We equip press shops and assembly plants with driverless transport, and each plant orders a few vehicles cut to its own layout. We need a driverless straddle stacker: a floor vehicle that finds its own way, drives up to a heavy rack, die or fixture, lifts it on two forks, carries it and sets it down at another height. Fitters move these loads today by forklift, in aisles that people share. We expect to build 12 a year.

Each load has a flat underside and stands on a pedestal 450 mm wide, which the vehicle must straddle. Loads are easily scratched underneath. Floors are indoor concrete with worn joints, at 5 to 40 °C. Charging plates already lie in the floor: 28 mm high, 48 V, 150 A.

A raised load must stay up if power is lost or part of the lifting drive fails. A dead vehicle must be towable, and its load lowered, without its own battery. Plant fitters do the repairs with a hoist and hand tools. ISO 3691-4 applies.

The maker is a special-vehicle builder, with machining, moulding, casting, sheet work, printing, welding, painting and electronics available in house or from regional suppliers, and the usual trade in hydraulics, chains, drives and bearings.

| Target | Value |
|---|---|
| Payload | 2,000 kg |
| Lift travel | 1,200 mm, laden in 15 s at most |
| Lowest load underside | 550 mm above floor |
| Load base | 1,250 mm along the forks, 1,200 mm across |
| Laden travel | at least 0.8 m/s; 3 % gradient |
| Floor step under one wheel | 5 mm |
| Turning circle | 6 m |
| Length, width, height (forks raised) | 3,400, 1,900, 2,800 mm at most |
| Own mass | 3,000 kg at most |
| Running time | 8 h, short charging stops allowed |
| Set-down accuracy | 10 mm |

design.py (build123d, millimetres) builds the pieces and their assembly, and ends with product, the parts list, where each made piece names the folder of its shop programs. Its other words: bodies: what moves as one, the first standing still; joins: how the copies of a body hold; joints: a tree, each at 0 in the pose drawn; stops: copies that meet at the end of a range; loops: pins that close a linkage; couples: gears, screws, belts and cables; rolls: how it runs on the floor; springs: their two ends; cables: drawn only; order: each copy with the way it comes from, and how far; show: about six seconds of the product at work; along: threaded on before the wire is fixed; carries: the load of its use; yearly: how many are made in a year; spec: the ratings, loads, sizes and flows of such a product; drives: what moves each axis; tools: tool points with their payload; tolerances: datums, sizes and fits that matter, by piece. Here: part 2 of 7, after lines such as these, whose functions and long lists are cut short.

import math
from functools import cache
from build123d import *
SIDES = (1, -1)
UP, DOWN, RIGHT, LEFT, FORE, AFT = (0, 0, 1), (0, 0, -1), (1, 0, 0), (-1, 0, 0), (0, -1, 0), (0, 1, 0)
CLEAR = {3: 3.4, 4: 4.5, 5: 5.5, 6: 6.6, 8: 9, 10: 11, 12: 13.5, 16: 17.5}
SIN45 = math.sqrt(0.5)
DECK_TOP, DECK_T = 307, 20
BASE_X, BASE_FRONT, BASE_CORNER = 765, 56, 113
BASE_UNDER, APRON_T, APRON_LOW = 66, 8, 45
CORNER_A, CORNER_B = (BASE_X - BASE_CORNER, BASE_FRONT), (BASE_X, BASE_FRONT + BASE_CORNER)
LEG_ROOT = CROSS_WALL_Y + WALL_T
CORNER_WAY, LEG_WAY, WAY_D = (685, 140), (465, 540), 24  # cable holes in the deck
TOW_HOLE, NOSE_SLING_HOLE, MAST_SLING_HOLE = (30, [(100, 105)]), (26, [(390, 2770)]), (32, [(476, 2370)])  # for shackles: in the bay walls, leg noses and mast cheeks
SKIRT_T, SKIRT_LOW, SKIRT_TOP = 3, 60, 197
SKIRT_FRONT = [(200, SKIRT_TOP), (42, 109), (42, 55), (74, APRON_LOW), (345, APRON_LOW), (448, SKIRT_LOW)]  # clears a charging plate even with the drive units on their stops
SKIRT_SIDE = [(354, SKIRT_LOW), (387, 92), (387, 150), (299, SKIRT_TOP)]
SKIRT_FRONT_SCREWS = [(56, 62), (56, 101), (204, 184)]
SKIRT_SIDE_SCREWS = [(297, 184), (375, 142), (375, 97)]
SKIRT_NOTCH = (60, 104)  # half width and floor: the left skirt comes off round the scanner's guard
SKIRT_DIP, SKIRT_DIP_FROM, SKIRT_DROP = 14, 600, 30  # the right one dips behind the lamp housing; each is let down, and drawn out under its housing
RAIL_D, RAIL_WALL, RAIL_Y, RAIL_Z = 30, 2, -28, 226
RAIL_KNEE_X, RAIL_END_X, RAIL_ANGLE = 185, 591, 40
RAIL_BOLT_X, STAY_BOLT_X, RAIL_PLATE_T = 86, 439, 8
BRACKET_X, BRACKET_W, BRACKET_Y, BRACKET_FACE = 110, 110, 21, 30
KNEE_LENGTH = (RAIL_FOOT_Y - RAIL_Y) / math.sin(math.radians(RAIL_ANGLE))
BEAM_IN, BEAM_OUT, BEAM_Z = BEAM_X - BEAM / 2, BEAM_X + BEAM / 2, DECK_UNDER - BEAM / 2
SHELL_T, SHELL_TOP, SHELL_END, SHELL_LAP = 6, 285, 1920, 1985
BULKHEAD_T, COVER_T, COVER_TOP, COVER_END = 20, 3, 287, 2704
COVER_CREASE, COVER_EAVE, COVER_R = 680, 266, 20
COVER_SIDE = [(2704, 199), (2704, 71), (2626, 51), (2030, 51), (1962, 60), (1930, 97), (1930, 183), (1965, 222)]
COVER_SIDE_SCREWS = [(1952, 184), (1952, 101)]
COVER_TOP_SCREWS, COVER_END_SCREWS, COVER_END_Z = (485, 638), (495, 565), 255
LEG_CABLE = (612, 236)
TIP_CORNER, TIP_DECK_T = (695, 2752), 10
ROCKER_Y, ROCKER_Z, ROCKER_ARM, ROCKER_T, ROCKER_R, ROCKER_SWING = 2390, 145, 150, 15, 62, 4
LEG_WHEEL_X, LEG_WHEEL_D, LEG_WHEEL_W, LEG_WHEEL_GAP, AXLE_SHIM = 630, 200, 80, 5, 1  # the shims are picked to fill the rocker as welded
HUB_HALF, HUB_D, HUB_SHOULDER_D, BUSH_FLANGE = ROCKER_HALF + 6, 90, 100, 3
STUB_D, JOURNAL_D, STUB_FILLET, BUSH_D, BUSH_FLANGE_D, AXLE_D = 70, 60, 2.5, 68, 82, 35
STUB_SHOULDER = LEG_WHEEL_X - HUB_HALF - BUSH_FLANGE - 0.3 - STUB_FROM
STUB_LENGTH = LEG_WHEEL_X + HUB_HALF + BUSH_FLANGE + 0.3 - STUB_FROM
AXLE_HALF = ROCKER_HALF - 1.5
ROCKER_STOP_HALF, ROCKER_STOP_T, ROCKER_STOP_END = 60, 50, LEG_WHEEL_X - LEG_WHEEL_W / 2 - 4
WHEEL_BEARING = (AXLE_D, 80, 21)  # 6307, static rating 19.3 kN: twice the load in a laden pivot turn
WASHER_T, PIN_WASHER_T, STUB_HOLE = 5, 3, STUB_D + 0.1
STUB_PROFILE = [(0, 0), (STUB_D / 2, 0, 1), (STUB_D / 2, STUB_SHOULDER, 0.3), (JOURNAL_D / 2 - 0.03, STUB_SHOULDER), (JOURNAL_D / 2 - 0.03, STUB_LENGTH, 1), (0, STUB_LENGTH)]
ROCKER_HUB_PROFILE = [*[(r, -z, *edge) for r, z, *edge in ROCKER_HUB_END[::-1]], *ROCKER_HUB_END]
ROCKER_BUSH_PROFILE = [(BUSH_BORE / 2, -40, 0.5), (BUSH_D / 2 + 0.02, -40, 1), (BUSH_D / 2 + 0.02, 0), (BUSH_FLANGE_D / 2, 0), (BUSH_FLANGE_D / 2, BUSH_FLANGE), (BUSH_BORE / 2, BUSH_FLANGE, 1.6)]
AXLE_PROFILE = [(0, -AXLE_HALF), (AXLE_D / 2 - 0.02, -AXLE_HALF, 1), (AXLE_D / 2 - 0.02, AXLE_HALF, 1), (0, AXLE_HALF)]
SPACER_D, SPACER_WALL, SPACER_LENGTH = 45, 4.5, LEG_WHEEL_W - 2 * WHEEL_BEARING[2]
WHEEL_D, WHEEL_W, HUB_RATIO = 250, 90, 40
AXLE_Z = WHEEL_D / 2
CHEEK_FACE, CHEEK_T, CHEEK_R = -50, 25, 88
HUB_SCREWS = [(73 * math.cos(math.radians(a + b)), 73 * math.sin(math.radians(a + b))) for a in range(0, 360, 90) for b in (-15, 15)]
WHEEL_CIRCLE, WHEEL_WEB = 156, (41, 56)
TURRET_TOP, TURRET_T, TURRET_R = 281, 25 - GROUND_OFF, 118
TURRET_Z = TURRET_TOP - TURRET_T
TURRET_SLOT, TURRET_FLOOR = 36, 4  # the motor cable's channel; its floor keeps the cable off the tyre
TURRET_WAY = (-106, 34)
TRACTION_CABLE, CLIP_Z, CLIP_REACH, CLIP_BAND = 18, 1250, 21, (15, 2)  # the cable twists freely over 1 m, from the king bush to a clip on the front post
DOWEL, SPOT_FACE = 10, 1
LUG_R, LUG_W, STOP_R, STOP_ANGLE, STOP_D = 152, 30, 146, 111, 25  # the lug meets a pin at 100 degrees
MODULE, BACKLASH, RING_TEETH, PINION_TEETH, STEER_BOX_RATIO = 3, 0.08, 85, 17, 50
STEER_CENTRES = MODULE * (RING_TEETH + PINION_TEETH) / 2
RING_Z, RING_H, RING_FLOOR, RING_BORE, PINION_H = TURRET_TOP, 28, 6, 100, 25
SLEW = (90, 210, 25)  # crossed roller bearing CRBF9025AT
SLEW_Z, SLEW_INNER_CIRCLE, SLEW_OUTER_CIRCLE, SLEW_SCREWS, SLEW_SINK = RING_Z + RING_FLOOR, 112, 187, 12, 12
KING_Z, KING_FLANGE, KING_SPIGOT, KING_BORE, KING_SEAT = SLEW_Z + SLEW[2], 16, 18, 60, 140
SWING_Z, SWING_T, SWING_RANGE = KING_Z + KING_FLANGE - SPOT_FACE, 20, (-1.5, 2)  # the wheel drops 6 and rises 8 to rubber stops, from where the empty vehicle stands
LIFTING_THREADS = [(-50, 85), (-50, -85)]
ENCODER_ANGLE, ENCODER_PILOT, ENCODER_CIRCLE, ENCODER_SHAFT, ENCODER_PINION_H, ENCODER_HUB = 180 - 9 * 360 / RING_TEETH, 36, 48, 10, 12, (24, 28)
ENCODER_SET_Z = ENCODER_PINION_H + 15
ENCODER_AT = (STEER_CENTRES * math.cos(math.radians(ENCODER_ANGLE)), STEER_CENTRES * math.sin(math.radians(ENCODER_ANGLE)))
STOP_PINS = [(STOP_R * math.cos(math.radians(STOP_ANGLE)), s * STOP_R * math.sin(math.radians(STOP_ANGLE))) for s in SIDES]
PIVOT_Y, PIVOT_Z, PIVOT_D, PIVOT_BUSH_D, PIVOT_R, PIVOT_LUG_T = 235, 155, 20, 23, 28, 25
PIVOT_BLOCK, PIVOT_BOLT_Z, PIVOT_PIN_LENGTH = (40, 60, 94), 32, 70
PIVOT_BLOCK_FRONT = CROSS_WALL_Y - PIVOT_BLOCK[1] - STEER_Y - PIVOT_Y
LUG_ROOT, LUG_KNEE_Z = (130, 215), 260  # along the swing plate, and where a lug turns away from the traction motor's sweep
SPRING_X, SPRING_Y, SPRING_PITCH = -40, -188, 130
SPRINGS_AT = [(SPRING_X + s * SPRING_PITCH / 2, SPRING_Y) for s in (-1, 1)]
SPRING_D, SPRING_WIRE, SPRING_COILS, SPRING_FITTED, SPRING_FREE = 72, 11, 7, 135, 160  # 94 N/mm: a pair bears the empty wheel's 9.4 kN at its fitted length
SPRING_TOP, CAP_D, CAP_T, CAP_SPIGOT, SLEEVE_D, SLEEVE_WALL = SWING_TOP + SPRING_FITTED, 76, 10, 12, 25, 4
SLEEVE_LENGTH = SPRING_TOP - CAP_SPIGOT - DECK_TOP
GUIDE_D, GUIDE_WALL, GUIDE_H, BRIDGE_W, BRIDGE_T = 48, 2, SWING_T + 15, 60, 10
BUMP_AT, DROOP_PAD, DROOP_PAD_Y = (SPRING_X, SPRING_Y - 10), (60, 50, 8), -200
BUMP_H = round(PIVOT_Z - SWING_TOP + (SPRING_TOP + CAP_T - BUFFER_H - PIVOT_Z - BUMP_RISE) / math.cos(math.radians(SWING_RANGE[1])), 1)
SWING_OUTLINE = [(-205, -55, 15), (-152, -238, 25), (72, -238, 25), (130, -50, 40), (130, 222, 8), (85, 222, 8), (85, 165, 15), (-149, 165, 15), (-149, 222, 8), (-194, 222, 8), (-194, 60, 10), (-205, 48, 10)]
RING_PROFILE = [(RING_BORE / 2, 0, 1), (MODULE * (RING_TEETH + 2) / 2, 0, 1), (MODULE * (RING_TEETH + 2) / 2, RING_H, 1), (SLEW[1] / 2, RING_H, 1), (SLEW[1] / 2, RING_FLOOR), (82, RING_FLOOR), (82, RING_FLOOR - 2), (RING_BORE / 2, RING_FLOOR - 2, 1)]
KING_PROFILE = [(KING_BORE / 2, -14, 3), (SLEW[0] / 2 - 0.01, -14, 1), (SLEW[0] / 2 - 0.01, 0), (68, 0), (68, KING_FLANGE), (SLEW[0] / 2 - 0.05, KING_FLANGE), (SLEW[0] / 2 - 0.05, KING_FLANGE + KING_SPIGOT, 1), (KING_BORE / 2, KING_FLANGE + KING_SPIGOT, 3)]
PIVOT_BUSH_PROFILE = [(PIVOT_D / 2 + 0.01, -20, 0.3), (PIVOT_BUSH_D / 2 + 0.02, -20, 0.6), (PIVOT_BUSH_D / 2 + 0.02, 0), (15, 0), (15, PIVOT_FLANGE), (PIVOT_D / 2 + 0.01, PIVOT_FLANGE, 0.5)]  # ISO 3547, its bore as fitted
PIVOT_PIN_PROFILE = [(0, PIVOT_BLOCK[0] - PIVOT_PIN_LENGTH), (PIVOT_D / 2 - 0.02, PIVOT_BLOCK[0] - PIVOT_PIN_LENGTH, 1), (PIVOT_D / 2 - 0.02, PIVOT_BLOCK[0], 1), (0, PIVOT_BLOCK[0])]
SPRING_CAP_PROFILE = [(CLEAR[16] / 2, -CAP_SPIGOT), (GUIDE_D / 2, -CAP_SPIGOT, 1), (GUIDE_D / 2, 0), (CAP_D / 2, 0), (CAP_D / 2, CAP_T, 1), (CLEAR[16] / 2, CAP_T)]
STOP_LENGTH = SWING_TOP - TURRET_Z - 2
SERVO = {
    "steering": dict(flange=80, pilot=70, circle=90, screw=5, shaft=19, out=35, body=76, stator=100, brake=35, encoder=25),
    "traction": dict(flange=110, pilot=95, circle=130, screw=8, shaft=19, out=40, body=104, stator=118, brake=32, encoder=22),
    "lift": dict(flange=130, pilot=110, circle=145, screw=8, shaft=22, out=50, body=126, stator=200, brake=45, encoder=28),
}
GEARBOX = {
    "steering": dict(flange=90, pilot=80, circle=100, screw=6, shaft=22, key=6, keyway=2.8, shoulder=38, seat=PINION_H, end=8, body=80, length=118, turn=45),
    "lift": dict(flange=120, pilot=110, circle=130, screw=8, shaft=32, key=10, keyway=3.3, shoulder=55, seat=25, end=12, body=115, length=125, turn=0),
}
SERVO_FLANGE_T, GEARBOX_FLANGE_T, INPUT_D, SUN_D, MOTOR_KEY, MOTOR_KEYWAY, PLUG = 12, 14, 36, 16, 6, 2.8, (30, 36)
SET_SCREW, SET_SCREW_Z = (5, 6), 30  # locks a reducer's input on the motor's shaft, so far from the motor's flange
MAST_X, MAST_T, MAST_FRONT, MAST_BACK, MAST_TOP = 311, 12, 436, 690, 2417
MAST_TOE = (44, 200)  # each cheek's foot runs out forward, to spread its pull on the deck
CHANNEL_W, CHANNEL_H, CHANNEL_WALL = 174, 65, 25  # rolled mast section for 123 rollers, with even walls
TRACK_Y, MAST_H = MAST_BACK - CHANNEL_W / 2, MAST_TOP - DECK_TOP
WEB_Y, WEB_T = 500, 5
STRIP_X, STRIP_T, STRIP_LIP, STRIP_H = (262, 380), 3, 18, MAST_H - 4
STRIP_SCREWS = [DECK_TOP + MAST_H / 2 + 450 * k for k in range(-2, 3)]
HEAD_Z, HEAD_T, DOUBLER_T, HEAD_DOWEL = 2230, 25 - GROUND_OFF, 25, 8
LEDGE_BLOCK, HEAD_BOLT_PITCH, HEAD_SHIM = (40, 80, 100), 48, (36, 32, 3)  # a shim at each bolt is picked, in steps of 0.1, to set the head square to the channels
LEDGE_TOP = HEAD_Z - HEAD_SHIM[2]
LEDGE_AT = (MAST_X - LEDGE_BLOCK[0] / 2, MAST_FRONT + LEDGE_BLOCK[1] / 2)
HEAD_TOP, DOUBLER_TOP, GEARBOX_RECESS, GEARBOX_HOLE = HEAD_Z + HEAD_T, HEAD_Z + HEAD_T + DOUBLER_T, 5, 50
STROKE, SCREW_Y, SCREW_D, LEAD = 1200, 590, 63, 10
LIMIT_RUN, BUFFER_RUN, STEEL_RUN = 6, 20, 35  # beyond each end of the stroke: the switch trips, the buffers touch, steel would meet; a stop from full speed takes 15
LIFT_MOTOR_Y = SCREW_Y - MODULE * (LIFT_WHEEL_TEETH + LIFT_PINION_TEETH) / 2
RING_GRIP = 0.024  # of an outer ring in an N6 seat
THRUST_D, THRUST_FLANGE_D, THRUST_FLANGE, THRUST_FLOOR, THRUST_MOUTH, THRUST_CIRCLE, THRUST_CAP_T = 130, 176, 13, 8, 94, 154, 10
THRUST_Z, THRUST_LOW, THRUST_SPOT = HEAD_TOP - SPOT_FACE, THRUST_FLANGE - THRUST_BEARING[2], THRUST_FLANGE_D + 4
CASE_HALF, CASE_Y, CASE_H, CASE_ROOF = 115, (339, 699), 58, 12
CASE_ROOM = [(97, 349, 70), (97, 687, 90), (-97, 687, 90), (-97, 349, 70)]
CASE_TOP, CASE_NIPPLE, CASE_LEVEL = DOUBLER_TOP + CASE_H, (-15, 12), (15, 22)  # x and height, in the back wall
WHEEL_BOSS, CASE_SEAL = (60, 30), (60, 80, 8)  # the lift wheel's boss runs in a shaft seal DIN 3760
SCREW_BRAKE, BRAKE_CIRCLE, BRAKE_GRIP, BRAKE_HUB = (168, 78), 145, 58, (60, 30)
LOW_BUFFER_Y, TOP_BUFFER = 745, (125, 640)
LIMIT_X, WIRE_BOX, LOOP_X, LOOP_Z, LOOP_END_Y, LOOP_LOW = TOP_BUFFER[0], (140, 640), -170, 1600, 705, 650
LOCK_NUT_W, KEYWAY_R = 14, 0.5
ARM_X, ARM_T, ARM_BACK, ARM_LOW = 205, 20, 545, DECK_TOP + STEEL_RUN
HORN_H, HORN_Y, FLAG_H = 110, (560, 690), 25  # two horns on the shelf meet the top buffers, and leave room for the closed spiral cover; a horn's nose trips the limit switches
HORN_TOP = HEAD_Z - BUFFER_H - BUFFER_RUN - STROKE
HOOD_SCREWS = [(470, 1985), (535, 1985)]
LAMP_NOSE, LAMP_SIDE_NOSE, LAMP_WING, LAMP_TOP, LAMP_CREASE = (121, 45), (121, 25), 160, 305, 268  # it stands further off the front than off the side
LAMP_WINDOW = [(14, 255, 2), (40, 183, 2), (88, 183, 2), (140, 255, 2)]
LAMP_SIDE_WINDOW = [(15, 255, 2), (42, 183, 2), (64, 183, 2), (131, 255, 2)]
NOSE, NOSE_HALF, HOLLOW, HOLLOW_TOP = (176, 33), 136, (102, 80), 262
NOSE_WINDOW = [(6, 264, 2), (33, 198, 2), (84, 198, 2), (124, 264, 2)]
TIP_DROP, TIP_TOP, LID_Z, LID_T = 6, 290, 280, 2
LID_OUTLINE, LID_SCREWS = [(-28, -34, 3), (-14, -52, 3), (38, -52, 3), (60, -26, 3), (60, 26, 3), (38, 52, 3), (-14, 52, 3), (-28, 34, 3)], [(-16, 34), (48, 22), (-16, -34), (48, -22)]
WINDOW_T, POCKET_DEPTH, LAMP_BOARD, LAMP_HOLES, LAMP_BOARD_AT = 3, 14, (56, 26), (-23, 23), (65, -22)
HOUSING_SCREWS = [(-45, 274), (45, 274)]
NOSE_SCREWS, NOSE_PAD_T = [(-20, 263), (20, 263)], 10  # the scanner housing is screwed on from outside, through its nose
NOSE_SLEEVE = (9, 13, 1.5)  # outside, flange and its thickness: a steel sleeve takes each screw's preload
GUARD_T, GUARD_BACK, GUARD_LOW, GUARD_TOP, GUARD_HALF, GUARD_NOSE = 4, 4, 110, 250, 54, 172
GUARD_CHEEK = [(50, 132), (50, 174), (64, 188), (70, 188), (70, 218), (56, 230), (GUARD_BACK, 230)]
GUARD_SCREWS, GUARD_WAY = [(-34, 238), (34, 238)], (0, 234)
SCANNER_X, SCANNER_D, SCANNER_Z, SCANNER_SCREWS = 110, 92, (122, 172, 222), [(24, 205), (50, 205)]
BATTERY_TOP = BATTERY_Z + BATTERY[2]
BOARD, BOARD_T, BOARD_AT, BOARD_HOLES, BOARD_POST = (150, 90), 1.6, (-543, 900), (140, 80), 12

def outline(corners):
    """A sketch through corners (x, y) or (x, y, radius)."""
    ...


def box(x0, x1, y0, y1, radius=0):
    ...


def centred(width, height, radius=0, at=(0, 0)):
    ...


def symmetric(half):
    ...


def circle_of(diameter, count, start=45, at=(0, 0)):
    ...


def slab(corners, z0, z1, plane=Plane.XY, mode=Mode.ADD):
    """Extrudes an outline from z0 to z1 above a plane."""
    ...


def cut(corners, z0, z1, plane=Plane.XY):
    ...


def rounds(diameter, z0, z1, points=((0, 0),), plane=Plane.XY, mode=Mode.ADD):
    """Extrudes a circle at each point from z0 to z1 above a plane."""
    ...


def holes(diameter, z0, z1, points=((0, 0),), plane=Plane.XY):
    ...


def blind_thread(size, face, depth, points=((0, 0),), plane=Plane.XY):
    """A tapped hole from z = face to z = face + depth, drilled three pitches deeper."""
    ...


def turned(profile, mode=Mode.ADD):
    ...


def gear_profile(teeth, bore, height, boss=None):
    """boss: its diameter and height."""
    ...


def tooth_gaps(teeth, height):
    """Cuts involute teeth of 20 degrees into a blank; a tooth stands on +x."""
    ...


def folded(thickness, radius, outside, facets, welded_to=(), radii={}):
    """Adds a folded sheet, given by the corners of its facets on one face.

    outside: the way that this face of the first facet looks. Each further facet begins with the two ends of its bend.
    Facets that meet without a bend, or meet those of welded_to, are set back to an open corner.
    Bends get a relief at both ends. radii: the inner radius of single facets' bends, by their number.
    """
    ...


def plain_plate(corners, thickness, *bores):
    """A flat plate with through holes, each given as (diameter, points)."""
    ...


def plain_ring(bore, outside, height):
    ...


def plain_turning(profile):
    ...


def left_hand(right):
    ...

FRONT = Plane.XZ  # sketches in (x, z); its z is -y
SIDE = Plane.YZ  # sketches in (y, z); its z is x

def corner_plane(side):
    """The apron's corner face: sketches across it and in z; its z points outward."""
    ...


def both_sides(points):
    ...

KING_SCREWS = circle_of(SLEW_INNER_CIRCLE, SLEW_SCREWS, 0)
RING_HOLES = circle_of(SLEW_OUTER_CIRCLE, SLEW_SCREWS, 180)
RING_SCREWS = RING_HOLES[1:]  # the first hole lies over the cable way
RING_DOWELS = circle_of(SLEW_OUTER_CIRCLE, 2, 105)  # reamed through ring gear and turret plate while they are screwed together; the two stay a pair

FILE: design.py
@cache
def make_right_leg_shell():
    top = [(x, y, SHELL_TOP) for x, y in box(BEAM_OUT, BASE_X, LEG_ROOT, SHELL_END)]
    side = [(LEG_ROOT, SHELL_TOP), (SHELL_END, SHELL_TOP), (SHELL_END, SHELL_TOP - 25), (SHELL_LAP, SHELL_TOP - 40), (SHELL_LAP, BASE_UNDER), (LEG_ROOT, BASE_UNDER)]
    lip = [(LEG_ROOT, SHELL_TOP), (SHELL_END, SHELL_TOP), (SHELL_END, SHELL_TOP - 60), (LEG_ROOT, SHELL_TOP - 60)]
    with BuildPart() as part:
        folded(SHELL_T, 8, (0, 0, 1), [top, [(BASE_X, *p) for p in side], [(BEAM_OUT, *p) for p in lip]])
        holes(6, BASE_X - SHELL_T, BASE_X, COVER_SIDE_SCREWS, SIDE)
    return part.part


@cache
def make_left_leg_shell():
    return left_hand(make_right_leg_shell())


def bulkhead_blank(top):
    outer = BASE_X - SHELL_T
    slab([(BEAM_OUT, BASE_UNDER + 4), (outer, BASE_UNDER + 4), (outer, top - 21, 14), (COVER_CREASE - 6, top), (BEAM_OUT, top)], 0, BULKHEAD_T)
    holes(WAY_D, 0, BULKHEAD_T, [LEG_CABLE])


@cache
def make_bulkhead():
    with BuildPart() as part:
        bulkhead_blank(COVER_TOP - COVER_T)
        blind_thread(6, COVER_T - COVER_TOP, 13, [(x, BULKHEAD_T / 2) for x in COVER_TOP_SCREWS], FRONT)
    return part.part


@cache
def make_tip_wall():
    with BuildPart() as part:
        bulkhead_blank(COVER_TOP - 2 * COVER_T)
        holes(6, 0, BULKHEAD_T, [(x, COVER_END_Z) for x in COVER_END_SCREWS])
    return part.part


def at_tip(points):
    return [(TIP_CORNER[0] + (x - y) * SIN45, TIP_CORNER[1] + (x + y) * SIN45) for x, y in points]


@cache
def make_tip_deck():
    root = COVER_END - COVER_T
    return plain_plate([(620, root), (735, root), *at_tip([(20, -62), (60, -36), (60, 36), (20, 62), (-40, 62)])], TIP_DECK_T, (6, at_tip(LID_SCREWS)))


@cache
def make_scanner_seat():
    return plain_plate(box(-GUARD_HALF, GUARD_HALF, GUARD_LOW + 40, HOLLOW_TOP - TIP_DECK_T), TIP_DECK_T, (8, GUARD_SCREWS), (WAY_D, [GUARD_WAY]))


def skirt_blank(dip):
    x, y, grow, top = BASE_X + SKIRT_T, BASE_FRONT - SKIRT_T, SKIRT_T * math.tan(math.radians(22.5)), SKIRT_TOP - dip
    ax, by = CORNER_A[0] + grow, CORNER_B[1] - grow
    front_step = [(SKIRT_DIP_FROM, top), (SKIRT_DIP_FROM - dip, SKIRT_TOP)] if dip else []
    side_step = [(by + 10 + dip, SKIRT_TOP), (by + 10, top)] if dip else []
    front = [(p[0], y, p[1]) for p in [(ax, SKIRT_LOW), (ax, top), *front_step, *SKIRT_FRONT]]
    corner = [(ax, y, SKIRT_LOW), (ax, y, top), (x, by, top), (x, by, SKIRT_LOW)]
    side = [(x, *p) for p in [(by, top), (by, SKIRT_LOW), *SKIRT_SIDE, *side_step]]
    folded(SKIRT_T, 3, (0, -1, 0), [front, corner, side])
    holes(CLEAR[6], -BASE_FRONT, -y, SKIRT_FRONT_SCREWS, FRONT)
    holes(CLEAR[6], BASE_X, x, SKIRT_SIDE_SCREWS, SIDE)


@cache
def make_right_skirt():
    with BuildPart() as part:
        skirt_blank(SKIRT_DIP)
    return part.part


@cache
def make_left_skirt():
    half, floor = SKIRT_NOTCH
    with BuildPart() as part:
        skirt_blank(0)
        cut(box(-half, half, floor, SKIRT_TOP + 10, 3), -1, SKIRT_T + 1, corner_plane(1))
        mirror(about=Plane.YZ, mode=Mode.REPLACE)
    return part.part


@cache
def make_right_leg_cover():
    x, start, inner = BASE_X + COVER_T, SHELL_END + 1, BEAM_OUT + 2
    eave_from, eave_to = COVER_SIDE[-1][0], 2640
    on_slope = lambda px, py: (px, py, COVER_TOP + (COVER_EAVE - COVER_TOP) * (px - COVER_CREASE) / (x - COVER_CREASE))
    top = [(*p, COVER_TOP) for p in box(inner, COVER_CREASE, start, COVER_END)]
    slope = [on_slope(*p) for p in [(COVER_CREASE, start), (COVER_CREASE, COVER_END), (x - 22, COVER_END), (x - 22, eave_to), (x, eave_to), (x, eave_from), (x - 22, eave_from), (x - 22, start)]]
    side = [(x, *p) for p in [(eave_from, COVER_EAVE), (eave_to, COVER_EAVE), (eave_to, COVER_EAVE - 22), *COVER_SIDE]]
    end = [(px, COVER_END, pz) for px, pz in box(inner, COVER_END_SCREWS[1] + 25, COVER_TOP, COVER_END_Z - 20)]
    with BuildPart() as part:
        folded(COVER_T, 3, (0, 0, 1), [top, slope, side, end], radii={2: COVER_R})
        holes(CLEAR[6], COVER_TOP - COVER_T, COVER_TOP, [(px, SHELL_END + BULKHEAD_T / 2) for px in COVER_TOP_SCREWS])
        holes(CLEAR[6], BASE_X, x, COVER_SIDE_SCREWS, SIDE)
        holes(CLEAR[6], -COVER_END, COVER_T - COVER_END, [(px, COVER_END_Z) for px in COVER_END_SCREWS], FRONT)
    return part.part


@cache
def make_left_leg_cover():
    return left_hand(make_right_leg_cover())


def mitred_tube(length, start, end):
    """Rail tube along z; its ends lean by the given angles, as the saw's mitres."""
    with BuildPart() as part:
        rounds(RAIL_D, -RAIL_D, length + RAIL_D)
        holes(RAIL_D - 2 * RAIL_WALL, -RAIL_D, length + RAIL_D)
        split(bisect_by=Plane((0, 0, 0), z_dir=(-math.tan(math.radians(start)), 0, 1)), keep=Keep.TOP)
        split(bisect_by=Plane((0, 0, length), z_dir=(-math.tan(math.radians(end)), 0, 1)), keep=Keep.BOTTOM)
    return part.part


@cache
def make_rail_tube():
    return mitred_tube(RAIL_END_X - RAIL_KNEE_X, RAIL_ANGLE / 2, 0)


@cache
def make_rail_knee():
    return mitred_tube(KNEE_LENGTH, 90 - RAIL_ANGLE, -RAIL_ANGLE / 2)


@cache
def make_rail_foot():
    return plain_plate(box(RAIL_BOLT_X - 20, BRACKET_X + BRACKET_W / 2, -17, 17, 8), RAIL_PLATE_T, (CLEAR[12], [(RAIL_BOLT_X, 0)]))


@cache
def make_rail_stay():
    """Carries the rail's outer end and closes it; z = 0 is the rail's height."""
    x = RAIL_END_X + RAIL_PLATE_T
    path = [(STAY_BOLT_X - 20, BASE_FRONT), (STAY_BOLT_X + 45, BASE_FRONT), (x, 2), (x, RAIL_Y - RAIL_D / 2)]
    with BuildPart() as part:
        folded(RAIL_PLATE_T, 15, (0, 1, 0), [[(*p, -RAIL_D / 2), (*p, RAIL_D / 2), (*q, RAIL_D / 2), (*q, -RAIL_D / 2)] for p, q in zip(path, path[1:])])
        holes(CLEAR[12], -BASE_FRONT, RAIL_PLATE_T - BASE_FRONT, [(STAY_BOLT_X, 0)], FRONT)
    return part.part


# ======================================================================== Corner housings and scanners

def window_plane(nose, drop=0):
    """A housing's window face on its +y side: sketches back from the nose and in z; its z points outward."""
    return Plane((*nose, -drop), x_dir=(-1, 1, 0), z_dir=(1, 1, 0))


def lamp_board_at(window):
    return LAMP_BOARD_AT[0], window[0][1] + LAMP_BOARD_AT[1]


def lamp_pocket(plane, window):
    """A seat for the window, the lamp's pocket behind it, pilot holes for its board and a way for its plug and lead."""
    x, z = lamp_board_at(window)
    seat = plane * outline(window)
    extrude(offset_sketch(seat, 0.3), amount=-WINDOW_T, dir=plane.z_dir, mode=Mode.SUBTRACT)
    extrude(offset_sketch(seat, -4), amount=-POCKET_DEPTH, dir=plane.z_dir, mode=Mode.SUBTRACT)
    holes(2.2, -POCKET_DEPTH - 10, -POCKET_DEPTH, [(x + d, z) for d in LAMP_HOLES], plane)
    holes(10, -75, -POCKET_DEPTH, [(x, z)], plane)


def offset_sketch(sketch, amount):
    return Face(sketch.face().outer_wire().offset_2d(amount, kind=Kind.INTERSECTION))


def apron_plan(gap):
    """The base's corner in a housing's frame, half of it."""
    half = BASE_CORNER * SIN45
    return [(gap, -1), (gap, half + gap * 0.41), (gap - 200, half + gap * 0.41 + 200), (gap - 200, -1)]


def lamp_wing(nose, window):
    """The half of the lamp housing on +y."""
    (nx, ny), face, under = nose, window_plane(nose), SKIRT_TOP + 3
    wing, chin = (nx - LAMP_WING * SIN45, ny + LAMP_WING * SIN45), [(window[1][0] - 5, 158), (window[2][0] + 5, 158)]
    with BuildPart() as part:
        slab([(nx, 0), nose, wing, (-55, 135), (-55, 0)], 158, LAMP_TOP)
        slab([(-90, under), (18, under), *chin, (window[3][0] + 20, LAMP_CREASE - 8), (LAMP_WING + 28, LAMP_TOP), (-90, LAMP_TOP)], -200, 1, face, Mode.INTERSECT)
        split(bisect_by=Plane((nx, 0, LAMP_CREASE), z_dir=(37, 0, 27)), keep=Keep.BOTTOM)
        split(bisect_by=Plane((nx, ny, LAMP_CREASE), z_dir=(37, 37, 25)), keep=Keep.BOTTOM)
        cut(apron_plan(0), 0, LAMP_TOP)
        cut(box(-100, 300, 0, under), -200, -26, face)  # room for the skirt
        cut([(12, 0), (nx - 20, 0), (nx - 20, ny - 18), (40, ny + 43), (12, ny + 25)], 0, HOLLOW_TOP)
        lamp_pocket(face, window)
        holes(7, 0, 12, HOUSING_SCREWS[1:], SIDE)
    return part.part


@cache
def make_lamp_housing():
    with BuildPart() as part:
        add(lamp_wing(LAMP_NOSE, LAMP_WINDOW))
        mirror(about=Plane.XZ, mode=Mode.REPLACE)
        add(lamp_wing(LAMP_SIDE_NOSE, LAMP_SIDE_WINDOW))
        holes(WAY_D, 0, 13, [GUARD_WAY], SIDE)
    return part.part


def scanner_nose(top, root, drop):
    """Half of the faceted nose that both scanner housings have: top is its highest level, root its plan behind the windows."""
    (nx, ny), face = NOSE, window_plane(NOSE, drop)
    slab([(nx, 0), NOSE, (nx + ny - NOSE_HALF, NOSE_HALF), *root], 170, top)
    flank = [(-160, top), (-30, top), (nx, 274 - drop), (nx, 212 - drop), (156, 176 - drop), (106, 176 - drop), (14, HOLLOW_TOP), (-160, HOLLOW_TOP)]
    slab(flank, -200, 0, FRONT, Mode.INTERSECT)
    split(bisect_by=Plane((0, NOSE_HALF, 272 - drop), z_dir=(0, 100, -36)), keep=Keep.BOTTOM)
    cut(box(-60, HOLLOW[0], 0, HOLLOW[1]), 0, HOLLOW_TOP)
    holes(SCANNER_D + 6, 0, SCANNER_Z[2] + 6, [(SCANNER_X, 0)])
    cut(box(HOLLOW[0], nx, 0, ny + 12), 0, 206 - drop)
    lamp_pocket(face, NOSE_WINDOW)


@cache
def make_scanner_housing():
    with BuildPart() as part:
        scanner_nose(300, [(-56, NOSE_HALF), (-56, 0)], 0)
        slab(box(0, NOSE_PAD_T, 0, NOSE_SCREWS[1][0] + 12), GUARD_TOP + 3, HOLLOW_TOP)
        cut(apron_plan(0), 0, LAMP_TOP)
        holes(NOSE_SLEEVE[0], 0, NOSE_PAD_T, NOSE_SCREWS[1:], SIDE)
        holes(NOSE_SLEEVE[1] + 1, NOSE_PAD_T, NOSE[0], NOSE_SCREWS[1:], SIDE)
        mirror(about=Plane.XZ)
    return part.part


@cache
def make_nose_sleeve():
    outside, flange, t = NOSE_SLEEVE
    return plain_turning([(CLEAR[6] / 2, 0), (outside / 2, 0, 0.4), (outside / 2, NOSE_PAD_T), (flange / 2, NOSE_PAD_T), (flange / 2, NOSE_PAD_T + t), (CLEAR[6] / 2, NOSE_PAD_T + t)])


@cache
def make_tip_housing():
    along = Plane((0, 0, 0), x_dir=(1, 1, 0), z_dir=(1, -1, 0))
    eave, crease = BASE_X + COVER_T - TIP_CORNER[0] + 1, COVER_CREASE - TIP_CORNER[0]
    with BuildPart() as part:
        scanner_nose(TIP_TOP, [(-143, NOSE_HALF), (-45, 38), (-45, 0)], TIP_DROP)
        cut([(-200, 0), (eave, 0), (eave, COVER_EAVE + 1), (crease, COVER_TOP + 1), (-200, COVER_TOP + 1)], -300, COVER_END - TIP_CORNER[1] + 1, along)  # room for the leg cover
        holes(CLEAR[6], 0, TIP_TOP, LID_SCREWS[:2])
        mirror(about=Plane.XZ)
        extrude(offset_sketch(Plane.XY.offset(LID_Z) * outline(LID_OUTLINE), 0.5), amount=TIP_TOP - LID_Z, dir=(0, 0, 1), mode=Mode.SUBTRACT)
    return part.part


@cache
def make_tip_lid():
    return plain_plate(LID_OUTLINE, LID_T, (CLEAR[6], LID_SCREWS))


@cache
def make_lamp_window():
    return plain_plate(LAMP_WINDOW, WINDOW_T)


@cache
def make_side_window():
    return plain_plate(LAMP_SIDE_WINDOW, WINDOW_T)


@cache
def make_nose_window():
    return plain_plate(NOSE_WINDOW, WINDOW_T)


@cache
def make_lamp_board():
    return plain_plate(centred(*LAMP_BOARD, 2), BOARD_T, (3.2, [(x, 0) for x in LAMP_HOLES]))


@cache
def make_scanner_guard():
    """In the scan plane, 147 above the floor, its cheeks end 60 behind the axis and leave 276 degrees free, so each scanner looks along two sides of the vehicle."""
    foot, sole, root = 68, GUARD_LOW + GUARD_T + 0.5, GUARD_LOW + 16
    floor = [(GUARD_BACK, -GUARD_HALF), (GUARD_NOSE - 20, -GUARD_HALF), (GUARD_NOSE, -36), (GUARD_NOSE, 36), (GUARD_NOSE - 20, GUARD_HALF), (GUARD_BACK, GUARD_HALF)]
    back = [(GUARD_BACK, y, z) for y, z in box(-GUARD_HALF, GUARD_HALF, GUARD_LOW, GUARD_TOP)]
    cheek = [GUARD_CHEEK[-1], (GUARD_BACK, root), (GUARD_BACK + 14, root), (GUARD_BACK + 14, sole), (foot, sole), (foot, GUARD_LOW + 10), *GUARD_CHEEK[:-1]]
    cheeks = [[(x, s * GUARD_HALF, z) for x, z in cheek] for s in SIDES]
    with BuildPart() as part:
        folded(GUARD_T, 4, (0, 0, -1), [[(*p, GUARD_LOW) for p in floor], back, *cheeks])
        holes(CLEAR[8], GUARD_BACK, GUARD_BACK + GUARD_T, GUARD_SCREWS, SIDE)
        holes(WAY_D, GUARD_BACK, GUARD_BACK + GUARD_T, [GUARD_WAY], SIDE)
        holes(CLEAR[5], -GUARD_HALF, GUARD_HALF, SCANNER_SCREWS, FRONT)
    return part.part


@cache
def make_guard_spacer():
    return plain_plate(box(-GUARD_HALF, GUARD_HALF, SKIRT_TOP + 5, GUARD_TOP, 4), GUARD_BACK, (CLEAR[8], GUARD_SCREWS), (WAY_D, [GUARD_WAY]))


@cache
def make_scanner():
    (low, waist, top), half, r = SCANNER_Z, GUARD_HALF - GUARD_T, SCANNER_D / 2
    with BuildPart() as part:
        turned([(0, low), (r, low, 3), (r - 3, waist), (r, waist), (r, top, 2), (0, top)])
        slab(box(14 - SCANNER_X, 0, -r, r), waist, top)
        slab(box(14 - SCANNER_X, 60 - SCANNER_X, -half, half, 3), top - 32, top - 4)
        slab(box(50 - SCANNER_X, 80 - SCANNER_X, -14, 14, 3), top, top + 22)  # system plug
        for s in SIDES:
            holes(5, s * half, s * (half - 12), [(x - SCANNER_X, z) for x, z in SCANNER_SCREWS], FRONT)
    return part.part


# ======================================================================== Leg wheels

@cache
def make_stub_axle():
    with BuildPart() as part:
        turned(STUB_PROFILE)
        fillet(part.edges().filter_by(GeomType.CIRCLE).filter_by_position(Axis.Z, STUB_SHOULDER - 0.1, STUB_SHOULDER + 0.1).sort_by(SortBy.RADIUS)[0], STUB_FILLET)
        blind_thread(12, STUB_LENGTH, -26)
    return part.part


@cache
def make_rocker_stop():
    return plain_plate(box(BEAM_OUT, ROCKER_STOP_END, -ROCKER_STOP_HALF, ROCKER_STOP_HALF), ROCKER_STOP_T)


@cache
def make_rocker_plate():
    drop, end = LEG_WHEEL_D / 2 - ROCKER_Z, ROCKER_ARM + 38
    corners = symmetric([(end, drop - 34, 20), (end, drop + 32, 20), (ROCKER_STOP_HALF + 18, ROCKER_R, 20)])
    return plain_plate(corners, ROCKER_T, (HUB_D, [(0, 0)]), (AXLE_D, both_sides([(ROCKER_ARM, drop)])))


@cache
def make_rocker_hub():
    with BuildPart() as part:
        turned(ROCKER_HUB_PROFILE)
        holes(6, 0, HUB_SHOULDER_D, plane=SIDE)  # the grease fills the room between the bushes, and leaves through them
    return part.part


@cache
def make_rocker_bush():
    return plain_turning(ROCKER_BUSH_PROFILE)


@cache
def make_wheel_axle():
    with BuildPart() as part:
        turned(AXLE_PROFILE)
        for s in SIDES:
            blind_thread(12, s * AXLE_HALF, -s * 26)
    return part.part


@cache
def make_wheel_spacer():
    return plain_ring(SPACER_D - 2 * SPACER_WALL, SPACER_D, SPACER_LENGTH)


@cache
def make_wheel_shim():
    return plain_ring(SPACER_D - 2 * SPACER_WALL, SPACER_D, LEG_WHEEL_GAP - AXLE_SHIM)


@cache
def make_axle_washer():
    return plain_ring(CLEAR[12], 50, WASHER_T)


@cache
def make_stub_washer():
    return plain_ring(CLEAR[12], BUSH_FLANGE_D - 2, WASHER_T)


@cache
def make_pin_washer():
    return plain_ring(CLEAR[8], 30, PIN_WASHER_T)

@cache
def make_leg_wheel():
    half, seat, r = LEG_WHEEL_W / 2, (WHEEL_BEARING[1] - RING_GRIP) / 2, LEG_WHEEL_D / 2 - 15
    side = [(seat - 3, half - WHEEL_BEARING[2]), (seat, half - WHEEL_BEARING[2]), (seat, half, 0.5), (seat + 12, half), (seat + 16, 14), (r - 16, 14), (r - 10, half), (r, half)]
    return plain_turning([*side, *[(p[0], -p[1], *p[2:]) for p in side[::-1]]])


@cache
def make_tyre(diameter, width):
    return plain_turning([(diameter / 2 - 15, -width / 2), (diameter / 2, -width / 2, 4), (diameter / 2, width / 2, 4), (diameter / 2 - 15, width / 2)])


def race(bearing):
    return round(bearing[0] + 0.32 * (bearing[1] - bearing[0]), 1)


@cache
def make_inner_ring(bearing):
    return plain_ring(bearing[0], race(bearing), bearing[2])


@cache
def make_outer_ring(bearing):
    (_, outside, width), r = bearing, race(bearing) / 2 + 0.05
    land = outside / 2 - 0.3 * (outside / 2 - r) - 2
    return plain_turning([(r, 0.3), (land, 0.3), (land, 0), (outside / 2, 0), (outside / 2, width), (land, width), (land, width - 0.3), (r, width - 0.3)])


@cache
def make_grooved_ring(bearing, outer):
    """A ring of a ball bearing that floats in its housing."""
    (bore, outside, width), r = bearing, race(bearing) / 2 + 0.05 * outer
    back = (outside if outer else bore) / 2
    return plain_turning([(back, 0), (r, 0), (r, 0.2 * width), (r + 0.3 * width, 0.5 * width), (r, 0.8 * width), (r, width), (back, width)])


# ======================================================================== Servomotors and gearboxes

@cache
def make_stator(axis):
    """The flange's face on z = 0, the shaft along +z, the plug on +x."""
    m = SERVO[axis]
    with BuildPart() as part:
        slab(centred(m["flange"], m["flange"], 8), -SERVO_FLANGE_T, 0)
        rounds(m["pilot"] - 0.02, 0, 3)
        rounds(m["body"], -m["stator"], -SERVO_FLANGE_T)
        slab(box(m["body"] / 2 - 5, m["body"] / 2 + PLUG[0], -16, 16, 4), -m["stator"], PLUG[1] - m["stator"])
        holes(0.6 * m["body"] + 1, 12 - m["stator"], -20)
        holes(m["shaft"] + 0.1, -m["stator"], 3)
        holes(CLEAR[m["screw"]], -SERVO_FLANGE_T, 0, circle_of(m["circle"], 4))
    return part.part


@cache
def make_rotor(axis):
    m = SERVO[axis]
    with BuildPart() as part:
        rounds(m["shaft"], -m["stator"] - m["brake"] - 10, m["out"])
        chamfer(part.edges().sort_by(Axis.Z)[-1], 1)
        rounds(0.6 * m["body"], 12.2 - m["stator"], -20.2)
        slab(box(0, m["shaft"] / 2 + MOTOR_KEYWAY - 0.4, -MOTOR_KEY / 2 + 0.01, MOTOR_KEY / 2 - 0.01), 8, m["out"] - 3)  # key DIN 6885
    return part.part


@cache
def make_brake(axis):
    m = SERVO[axis]
    return plain_turning([(m["shaft"] / 2 + 0.5, -m["brake"]), (m["body"] / 2 - 3, -m["brake"], 2), (m["body"] / 2 - 3, 0), (m["shaft"] / 2 + 0.5, 0)])


@cache
def make_motor_encoder(axis):
    m = SERVO[axis]
    return plain_turning([(0, -m["encoder"]), (0.36 * m["body"], -m["encoder"], 4), (0.36 * m["body"], 0), (m["shaft"] / 2 + 0.5, 0), (m["shaft"] / 2 + 0.5, -11), (0, -11)])


def motor_screws(axis):
    return circle_of(SERVO[axis]["circle"], 4, 45 + GEARBOX[axis]["turn"])


@cache
def make_gearbox(axis):
    """The output flange's face on z = 0, the output shaft along +z."""
    g, m = GEARBOX[axis], SERVO[axis]
    back, cavity = -g["length"], m["out"] + 10 - g["length"]
    with BuildPart() as part:
        slab(centred(g["flange"], g["flange"], 6), -GEARBOX_FLANGE_T, 0)
        rounds(g["pilot"] - 0.03, 0, 4)
        rounds(g["body"], back, 0)
        slab(centred(m["flange"], m["flange"], 8), back, back + 20, Plane.XY.rotated((0, 0, g["turn"])))
        holes(g["body"] - 16, cavity, -GEARBOX_FLANGE_T)
        holes(g["shaft"] + 8.1, -GEARBOX_FLANGE_T, 4)
        holes(INPUT_D + 0.1, back, cavity)
        holes(m["pilot"], back, back + 4)
        holes(m["screw"], back, back + 20, motor_screws(axis))
        for turn in {g["turn"], -g["turn"]}:  # for the key to the set screw
            holes(7, -g["body"], 0, [(0, back + SET_SCREW_Z)], SIDE.rotated((0, 0, turn)))
        holes(CLEAR[g["screw"]] if g["turn"] else g["screw"], -GEARBOX_FLANGE_T, 0, circle_of(g["circle"], 4))
    return part.part


@cache
def make_gearbox_output(axis):
    g = GEARBOX[axis]
    cavity, end = SERVO[axis]["out"] + 10 - g["length"], g["shoulder"] + g["seat"] - 0.5
    with BuildPart() as part:
        turned([(0, cavity + 21), (SUN_D / 2 + 0.5, cavity + 21), (SUN_D / 2 + 0.5, cavity + 0.2), (g["body"] / 2 - 9, cavity + 0.2), (g["body"] / 2 - 9, -GEARBOX_FLANGE_T - 0.2), (g["shaft"] / 2 + 4, -GEARBOX_FLANGE_T - 0.2),
                (g["shaft"] / 2 + 4, g["shoulder"]), (g["shaft"] / 2, g["shoulder"]), (g["shaft"] / 2, end, 0.5), (0, end)])
        slab(box(0, g["shaft"] / 2 + g["keyway"] - 0.4, -g["key"] / 2 + 0.01, g["key"] / 2 - 0.01), g["shoulder"] + 2, end - 2)  # key DIN 6885
        holes(g["end"], end - 24, end)
    return part.part


@cache
def make_sun(axis, reach):
    """A reducer's input: a keyed hub for the motor's shaft, and the sun gear. z = 0 is the motor's flange."""
    m = SERVO[axis]
    bore = m["shaft"] / 2 + 0.01
    with BuildPart() as part:
        turned([(bore, 5, 0.5), (INPUT_D / 2, 5), (INPUT_D / 2, m["out"] + 8), (SUN_D / 2, m["out"] + 8), (SUN_D / 2, reach), (0, reach), (0, m["out"] + 1), (bore, m["out"] + 1)])
        cut(box(0, m["shaft"] / 2 + MOTOR_KEYWAY, -MOTOR_KEY / 2, MOTOR_KEY / 2), 5, m["out"] + 1)
        holes(SET_SCREW[0], -INPUT_D, 0, [(0, SET_SCREW_Z)], SIDE)
    return part.part


# ======================================================================== Steer-drive units

@cache
def make_hub_case():
    """The mounting face on z = 0; the wheel is on +z."""
    pilot = SERVO["traction"]["pilot"] / 2 - 0.02
    with BuildPart() as part:
        turned([(INPUT_D / 2 + 0.05, -18), (pilot, -18, 1), (pilot, 0), (85, 0), (85, 22), (50, 22), (50, 75), (INPUT_D / 2 + 0.05, 75)])
        holes(8, 0, 18, HUB_SCREWS)
        holes(7, -90, 0, [(0, SET_SCREW_Z - CHEEK_T)], SIDE)  # for the key to the set screw
    return part.part


@cache
def make_hub_drum():
    face = WHEEL_WEB[0]
    with BuildPart() as part:
        turned([(50.05, 22.3), (90, 22.3), (90, face), (64.98, face), (64.98, 95, 3), (0, 95), (0, 85), (SUN_D / 2 + 0.5, 85), (SUN_D / 2 + 0.5, 75.3), (50.05, 75.3)])
        holes(10, 22.3, face, circle_of(WHEEL_CIRCLE, 6, 0))
    return part.part


@cache
def make_drive_wheel():
    (a, b), low, r = WHEEL_WEB, -CHEEK_FACE - WHEEL_W / 2, WHEEL_D / 2 - 15
    with BuildPart() as part:
        turned([(65, a, 1), (96, a), (100, low), (r, low), (r, low + WHEEL_W), (100, low + WHEEL_W), (96, b), (65, b)])
        holes(CLEAR[10], a, b, circle_of(WHEEL_CIRCLE, 6, 0))
    return part.part


@cache
def make_wheel_cheek():
    """Carries the hub reducer on one face and the traction motor on the other; the origin is on the axle."""
    top, m = TURRET_Z - AXLE_Z, SERVO["traction"]
    corners = symmetric([(CHEEK_R, -CHEEK_R, 70), (CHEEK_R, top), (TURRET_SLOT / 2, top), (TURRET_SLOT / 2, top - 40, 12)])
    return plain_plate(corners, CHEEK_T, (m["pilot"], [(0, 0)]), (m["screw"], circle_of(m["circle"], 4)), (CLEAR[8], HUB_SCREWS))


TURRET_CHANNEL = box(*TURRET_WAY, -TURRET_SLOT / 2, TURRET_SLOT / 2, 15)


@cache
def make_turret_plate():
    with BuildPart() as part:
        rounds(2 * TURRET_R, 0, TURRET_T)
        slab(box(0, LUG_R, -LUG_W / 2, LUG_W / 2, 3), 0, TURRET_T)  # meets the stop pins
        cut(TURRET_CHANNEL, TURRET_FLOOR, TURRET_T)
        cut(box(TURRET_WAY[0], CHEEK_FACE, -TURRET_SLOT / 2, TURRET_SLOT / 2, 15), 0, TURRET_T)  # open only beside the wheel
        holes(8, 0, TURRET_T, RING_SCREWS)
        holes(DOWEL, 0, TURRET_T, RING_DOWELS)
    return part.part


@cache
def make_ring_gear():
    with BuildPart() as part:
        turned(RING_PROFILE)
        tooth_gaps(RING_TEETH, RING_H)
        holes(CLEAR[8], 0, RING_FLOOR, RING_SCREWS)
        holes(DOWEL, 0, RING_FLOOR, RING_DOWELS)
    return part.part


@cache
def make_slew_outer():
    with BuildPart() as part:
        turned([(74.05, 0), (SLEW[1] / 2, 0, 1), (SLEW[1] / 2, SLEW[2], 1), (74.05, SLEW[2]), (74.05, 18), (79.55, 12.5), (74.05, 7)])
        holes(CLEAR[8], 0, SLEW[2], RING_HOLES)
        holes(14, SLEW[2] - SLEW_SINK, SLEW[2], RING_HOLES)
    return part.part


@cache
def make_slew_inner():
    with BuildPart() as part:
        turned([(SLEW[0] / 2, 0, 1), (74, 0), (74, 7.05), (79.45, 12.5), (74, 17.95), (74, SLEW[2]), (SLEW[0] / 2, SLEW[2], 1)])
        holes(8, 0, SLEW[2], KING_SCREWS)
    return part.part


@cache
def make_king_bush():
    with BuildPart() as part:
        turned(KING_PROFILE)
        holes(CLEAR[8], 0, KING_FLANGE, KING_SCREWS)
    return part.part


ENCODER_SCREWS = circle_of(ENCODER_CIRCLE, 3, 0, ENCODER_AT)
STEER_BOX_SCREWS = circle_of(GEARBOX["steering"]["circle"], 4, at=(-STEER_CENTRES, 0))


@cache
def make_swing_plate():
    """Both faces have a seat round the king bush, so that the same plate serves on the left, turned over."""
    with BuildPart() as part:
        slab(SWING_OUTLINE, 0, SWING_T)
        holes(SLEW[0], 0, SWING_T)
        for z in (0, SWING_T - SPOT_FACE):
            holes(KING_SEAT, z, z + SPOT_FACE)
        holes(GEARBOX["steering"]["pilot"], 0, SWING_T, [(-STEER_CENTRES, 0)])
        holes(ENCODER_PILOT, 0, SWING_T, [ENCODER_AT])
        holes(GUIDE_D + 0.4, 0, SWING_T, SPRINGS_AT)
        holes(12, 0, SWING_T, LIFTING_THREADS)
        holes(CLEAR[8], 0, SWING_T, KING_SCREWS)
        holes(STOP_D + 0.4, 0, SWING_T, STOP_PINS)
        holes(6, 0, SWING_T, STEER_BOX_SCREWS)
        holes(CLEAR[4], 0, SWING_T, ENCODER_SCREWS)
    return part.part


@cache
def make_swing_lug():
    """The origin is on the pivot; the lug hangs under an ear of the swing plate."""
    (front, back), top = (y - PIVOT_Y for y in LUG_ROOT), SWING_Z - PIVOT_Z
    corners = [(front, top), (front, LUG_KNEE_Z - PIVOT_Z, 30), (-PIVOT_R, PIVOT_R, 30), (-PIVOT_R, -PIVOT_R, 26), (PIVOT_R, -PIVOT_R, 26), (PIVOT_R, PIVOT_R, 60), (back, top)]
    return plain_plate(corners, PIVOT_LUG_T, (PIVOT_BUSH_D, [(0, 0)]))


@cache
def make_pivot_block():
    """Bolted to the cross wall. The pin lies along z, and the face toward the lug is z = 0; x points to the wall."""
    width, depth, height = PIVOT_BLOCK
    with BuildPart() as part:
        slab(box(PIVOT_BLOCK_FRONT, PIVOT_BLOCK_FRONT + depth, -height / 2, height / 2), 0, width)
        holes(PIVOT_D, 0, width)
        holes(CLEAR[12], PIVOT_BLOCK_FRONT, PIVOT_BLOCK_FRONT + depth, [(s * PIVOT_BOLT_Z, width / 2) for s in SIDES], SIDE)
        holes(8, PIVOT_BLOCK_FRONT, 0, [(0, width / 2)], SIDE)
    return part.part


@cache
def make_pivot_bush():
    return plain_turning(PIVOT_BUSH_PROFILE)


@cache
def make_pivot_pin():
    """A screw across its block enters the cross hole; the thread in its end takes a puller."""
    with BuildPart() as part:
        turned(PIVOT_PIN_PROFILE)
        blind_thread(8, PIVOT_PIN_PROFILE[0][1], 20)
        holes(8.5, -PIVOT_D, PIVOT_D, [(0, PIVOT_BLOCK[0] / 2)], SIDE)
    return part.part


@cache
def make_spring_guide():
    return plain_ring(GUIDE_D - 2 * GUIDE_WALL, GUIDE_D, GUIDE_H)


@cache
def make_spring_cap():
    return plain_turning(SPRING_CAP_PROFILE)


@cache
def make_spring_bridge():
    return plain_plate(centred(SPRING_PITCH + 50, BRIDGE_W, 12), BRIDGE_T, (CLEAR[16], both_sides([(SPRING_PITCH / 2, 0)])), (10, [(0, 0)]))


@cache
def make_bump_post():
    with BuildPart() as part:
        rounds(STOP_D, 0, BUMP_H)
    return part.part


@cache
def make_droop_pad():
    return plain_plate(centred(*DROOP_PAD[:2], 4), DROOP_PAD[2])


@cache
def make_cable_clip():
    """Its tab lies on z = 0 with the screw's hole at the origin; the cable runs along y."""
    (width, t), r = CLIP_BAND, TRACTION_CABLE / 2
    with BuildPart() as part:
        slab(box(-8, CLIP_REACH, -width / 2, width / 2), 0, t)
        rounds(2 * (r + t + 0.5), -width / 2, width / 2, [(CLIP_REACH, r + t + 1)], FRONT)
        holes(2 * r, -width / 2, width / 2, [(CLIP_REACH, r + t + 1)], FRONT)
        holes(CLEAR[6], 0, t)
    return part.part


@cache
def make_spring_sleeve():
    return plain_ring(SLEEVE_D - 2 * SLEEVE_WALL, SLEEVE_D, SLEEVE_LENGTH)


@cache
def make_suspension_spring():
    return plain_ring(SPRING_D - 2 * SPRING_WIRE, SPRING_D, SPRING_FITTED)


@cache
def make_stop_pin():
    with BuildPart() as part:
        rounds(STOP_D, -STOP_LENGTH, 0)
    return part.part


def keyed_gear(teeth, bore, height, key, keyway, boss=None):
    with BuildPart() as part:
        turned(gear_profile(teeth, bore, height, boss))
        tooth_gaps(teeth, height)
        cut(box(0, bore / 2 + keyway, -key / 2, key / 2, KEYWAY_R), 0, height + (boss[1] if boss else 0))  # keyway DIN 6885
    return part.part


@cache
def make_steering_pinion():
    g = GEARBOX["steering"]
    return keyed_gear(PINION_TEETH, g["shaft"], PINION_H, g["key"], g["keyway"])


ENCODER_PINION_PROFILE = [*gear_profile(PINION_TEETH, ENCODER_SHAFT, ENCODER_PINION_H)[:3], (ENCODER_HUB[0] / 2, ENCODER_PINION_H), *[(d / 2, ENCODER_PINION_H + ENCODER_HUB[1], 0.5) for d in (ENCODER_HUB[0], ENCODER_SHAFT)]]


@cache
def make_encoder_pinion():
    with BuildPart() as part:
        turned(ENCODER_PINION_PROFILE)
        tooth_gaps(PINION_TEETH, ENCODER_PINION_H)
        holes(SET_SCREW[0], -ENCODER_HUB[0], 0, [(0, ENCODER_SET_Z)], SIDE)
    return part.part


@cache
def make_steering_encoder():
    """The clamping flange's face on z = 0, the shaft along -z."""
    with BuildPart() as part:
        turned([(ENCODER_SHAFT / 2 + 0.05, -10), (ENCODER_PILOT / 2 - 0.02, -10, 0.5), (ENCODER_PILOT / 2 - 0.02, 0), (29, 0), (29, 48, 2), (7, 48), (7, 60), (0, 60), (0, 20.2), (ENCODER_SHAFT / 2 + 0.05, 20.2)])
        holes(4, 0, 12, circle_of(ENCODER_CIRCLE, 3, 0))
    return part.part


@cache
def make_encoder_shaft():
    end, r = -30, ENCODER_SHAFT / 2 - 0.01
    return plain_turning([(0, end), (r, end, 0.5), (r, 20), (0, 20)])


# ======================================================================== Column and lift drive

@cache
def make_mast_channel():
    """Along z about its middle; the back on y = 0."""
    half = CHANNEL_W / 2
    with BuildPart() as part:
        slab(box(-half, half, 0, CHANNEL_H), -MAST_H / 2, MAST_H / 2)
        cut(box(CHANNEL_WALL - half, half - CHANNEL_WALL, CHANNEL_WALL, CHANNEL_H), -MAST_H / 2, MAST_H / 2)
        blind_thread(8, half, -13, [(CHANNEL_WALL / 2, z - DECK_TOP - MAST_H / 2) for z in STRIP_SCREWS], SIDE)
    return part.part


@cache
def make_mast_cheek():
    toe = [(MAST_FRONT, DECK_TOP + MAST_TOE[1], 300), (MAST_FRONT - MAST_TOE[0], DECK_TOP + 10), (MAST_FRONT - MAST_TOE[0], DECK_TOP)]
    return plain_plate([(MAST_BACK, DECK_TOP), (MAST_BACK, MAST_TOP), (MAST_FRONT, MAST_TOP), *toe], MAST_T, (6, HOOD_SCREWS), MAST_SLING_HOLE)


LIMITS_AT = [(LIMIT_X, HORN_TOP - FLAG_H - LIMIT_RUN), (LIMIT_X, HORN_TOP + STROKE + LIMIT_RUN)]  # each trips when the edge of the horn's nose reaches its middle
WIRE_WAY = (225, BATTERY_TOP + 200)


@cache
def make_mast_web():
    notch_x, notch_z = MAST_X - LEDGE_BLOCK[0] - 12, LEDGE_TOP - LEDGE_BLOCK[2] - 12  # for the ledges and their welds
    corners = symmetric([(MAST_X, DECK_TOP), (MAST_X, notch_z), (notch_x, notch_z, 8), (notch_x, HEAD_Z - 4)])
    return plain_plate(corners, WEB_T, (12, LIMITS_AT), (WAY_D, [(LOOP_X, LOOP_Z), WIRE_WAY]))


@cache
def make_head_ledge():
    """Finished before it is welded in: shims take up what the column is out."""
    with BuildPart() as part:
        slab(centred(*LEDGE_BLOCK[:2]), -LEDGE_BLOCK[2], 0)
        blind_thread(12, 0, -24, [(0, s * HEAD_BOLT_PITCH / 2) for s in SIDES])
        holes(HEAD_DOWEL, -24, 0)
    return part.part


@cache
def make_head_shim():
    return plain_plate(centred(*HEAD_SHIM[:2], 2), HEAD_SHIM[2], (CLEAR[12], [(0, 0)]))


@cache
def make_mast_strip():
    """Along z about its middle."""
    path = [(STRIP_X[0], MAST_BACK), (STRIP_X[1], MAST_BACK), (STRIP_X[1], MAST_BACK + STRIP_LIP)]
    with BuildPart() as part:
        folded(STRIP_T, 3, FORE, [[(*p, -STRIP_H / 2), (*p, STRIP_H / 2), (*q, STRIP_H / 2), (*q, -STRIP_H / 2)] for p, q in zip(path, path[1:])])
        holes(CLEAR[8], -MAST_BACK - STRIP_T, -MAST_BACK, [(MAST_X - CHANNEL_WALL / 2, z - DECK_TOP - MAST_H / 2) for z in STRIP_SCREWS], FRONT)
    return part.part


HEAD_BOLTS = both_sides([(LEDGE_AT[0], LEDGE_AT[1] + s * HEAD_BOLT_PITCH / 2) for s in SIDES])
HEAD_DOWELS = both_sides([LEDGE_AT])  # reamed with the ledges once the screw hangs in line with its foot
THRUST_SCREWS = circle_of(THRUST_CIRCLE, 6, 0, (0, SCREW_Y))
CASE_BOLTS = both_sides([(CASE_HALF - 20, CASE_Y[0] + 20), (CASE_HALF - 9, sum(CASE_Y) / 2), (CASE_HALF - 20, CASE_Y[1] - 20)])
BRAKE_SCREWS = circle_of(BRAKE_CIRCLE, 3, 90, (0, SCREW_Y))
LIFT_BOX_SCREWS = circle_of(GEARBOX["lift"]["circle"], 4, at=(0, LIFT_MOTOR_Y))
HEAD_OUTLINE = symmetric([(CASE_HALF + 10, CASE_Y[0] - 3, 15), (215, 352, 15), (MAST_X - 1, 440, 10), (MAST_X - 1, 513, 3), (236, 513, 15), (ARM_X - 19, ARM_BACK, 15), (ARM_X - 19, CASE_Y[1] + 9, 25)])


@cache
def make_head_plate():
    """The thrust housing stands in a spot face on top; the gearbox's spigot enters from below."""
    with BuildPart() as part:
        slab(HEAD_OUTLINE, 0, HEAD_T)
        holes(THRUST_D, 0, HEAD_T, [(0, SCREW_Y)])
        holes(THRUST_SPOT, HEAD_T - SPOT_FACE, HEAD_T, [(0, SCREW_Y)])
        holes(GEARBOX_HOLE, 0, HEAD_T, [(0, LIFT_MOTOR_Y)])
        holes(GEARBOX["lift"]["pilot"], 0, GEARBOX_RECESS, [(0, LIFT_MOTOR_Y)])
        holes(CLEAR[12], 0, HEAD_T, HEAD_BOLTS)
        holes(HEAD_DOWEL, 0, HEAD_T, HEAD_DOWELS)
        holes(CLEAR[8], 0, HEAD_T, LIFT_BOX_SCREWS)
        holes(10, 0, HEAD_T, THRUST_SCREWS + both_sides([TOP_BUFFER]))
    return part.part


@cache
def make_head_doubler():
    """Welded onto the head plate all round: the screw hangs 114 beside the line of the ledges."""
    with BuildPart() as part:
        slab(HEAD_OUTLINE, 0, DOUBLER_T)
        holes(THRUST_SPOT + 4, 0, DOUBLER_T, [(0, SCREW_Y)])  # for the thrust housing
        holes(GEARBOX_HOLE, 0, DOUBLER_T, [(0, LIFT_MOTOR_Y)])
        holes(18, 0, DOUBLER_T, LIFT_BOX_SCREWS)
        holes(CLEAR[12], 0, DOUBLER_T, HEAD_BOLTS + HEAD_DOWELS)
        holes(8, 0, DOUBLER_T, CASE_BOLTS)
    return part.part


@cache
def make_gear_case():
    """Open below, where it stands on z = 0. It carries the screw's brake, and is filled through the nipple until grease shows at the level screw."""
    seal, ceiling = [(0, SCREW_Y)], CASE_H - CASE_ROOF
    with BuildPart() as part:
        slab(box(-CASE_HALF, CASE_HALF, *CASE_Y, 20), 0, CASE_H)
        cut(CASE_ROOM, 0, ceiling)
        holes(CASE_SEAL[0] + 4, ceiling, CASE_H, seal)
        holes(CASE_SEAL[1], CASE_H - CASE_SEAL[2], CASE_H, seal)
        holes(CLEAR[8], 0, CASE_H, CASE_BOLTS)
        holes(8, ceiling, CASE_H, BRAKE_SCREWS)
        holes(6, -CASE_Y[1], -SCREW_Y, [CASE_NIPPLE, CASE_LEVEL], FRONT)
    return part.part


@cache
def make_shaft_seal():
    bore, outside, height = CASE_SEAL
    return plain_turning([(bore / 2 + 3, 0), (outside / 2, 0, 0.5), (outside / 2, height), (bore / 2 + 3, height), (bore / 2 - 0.2, height / 2)])
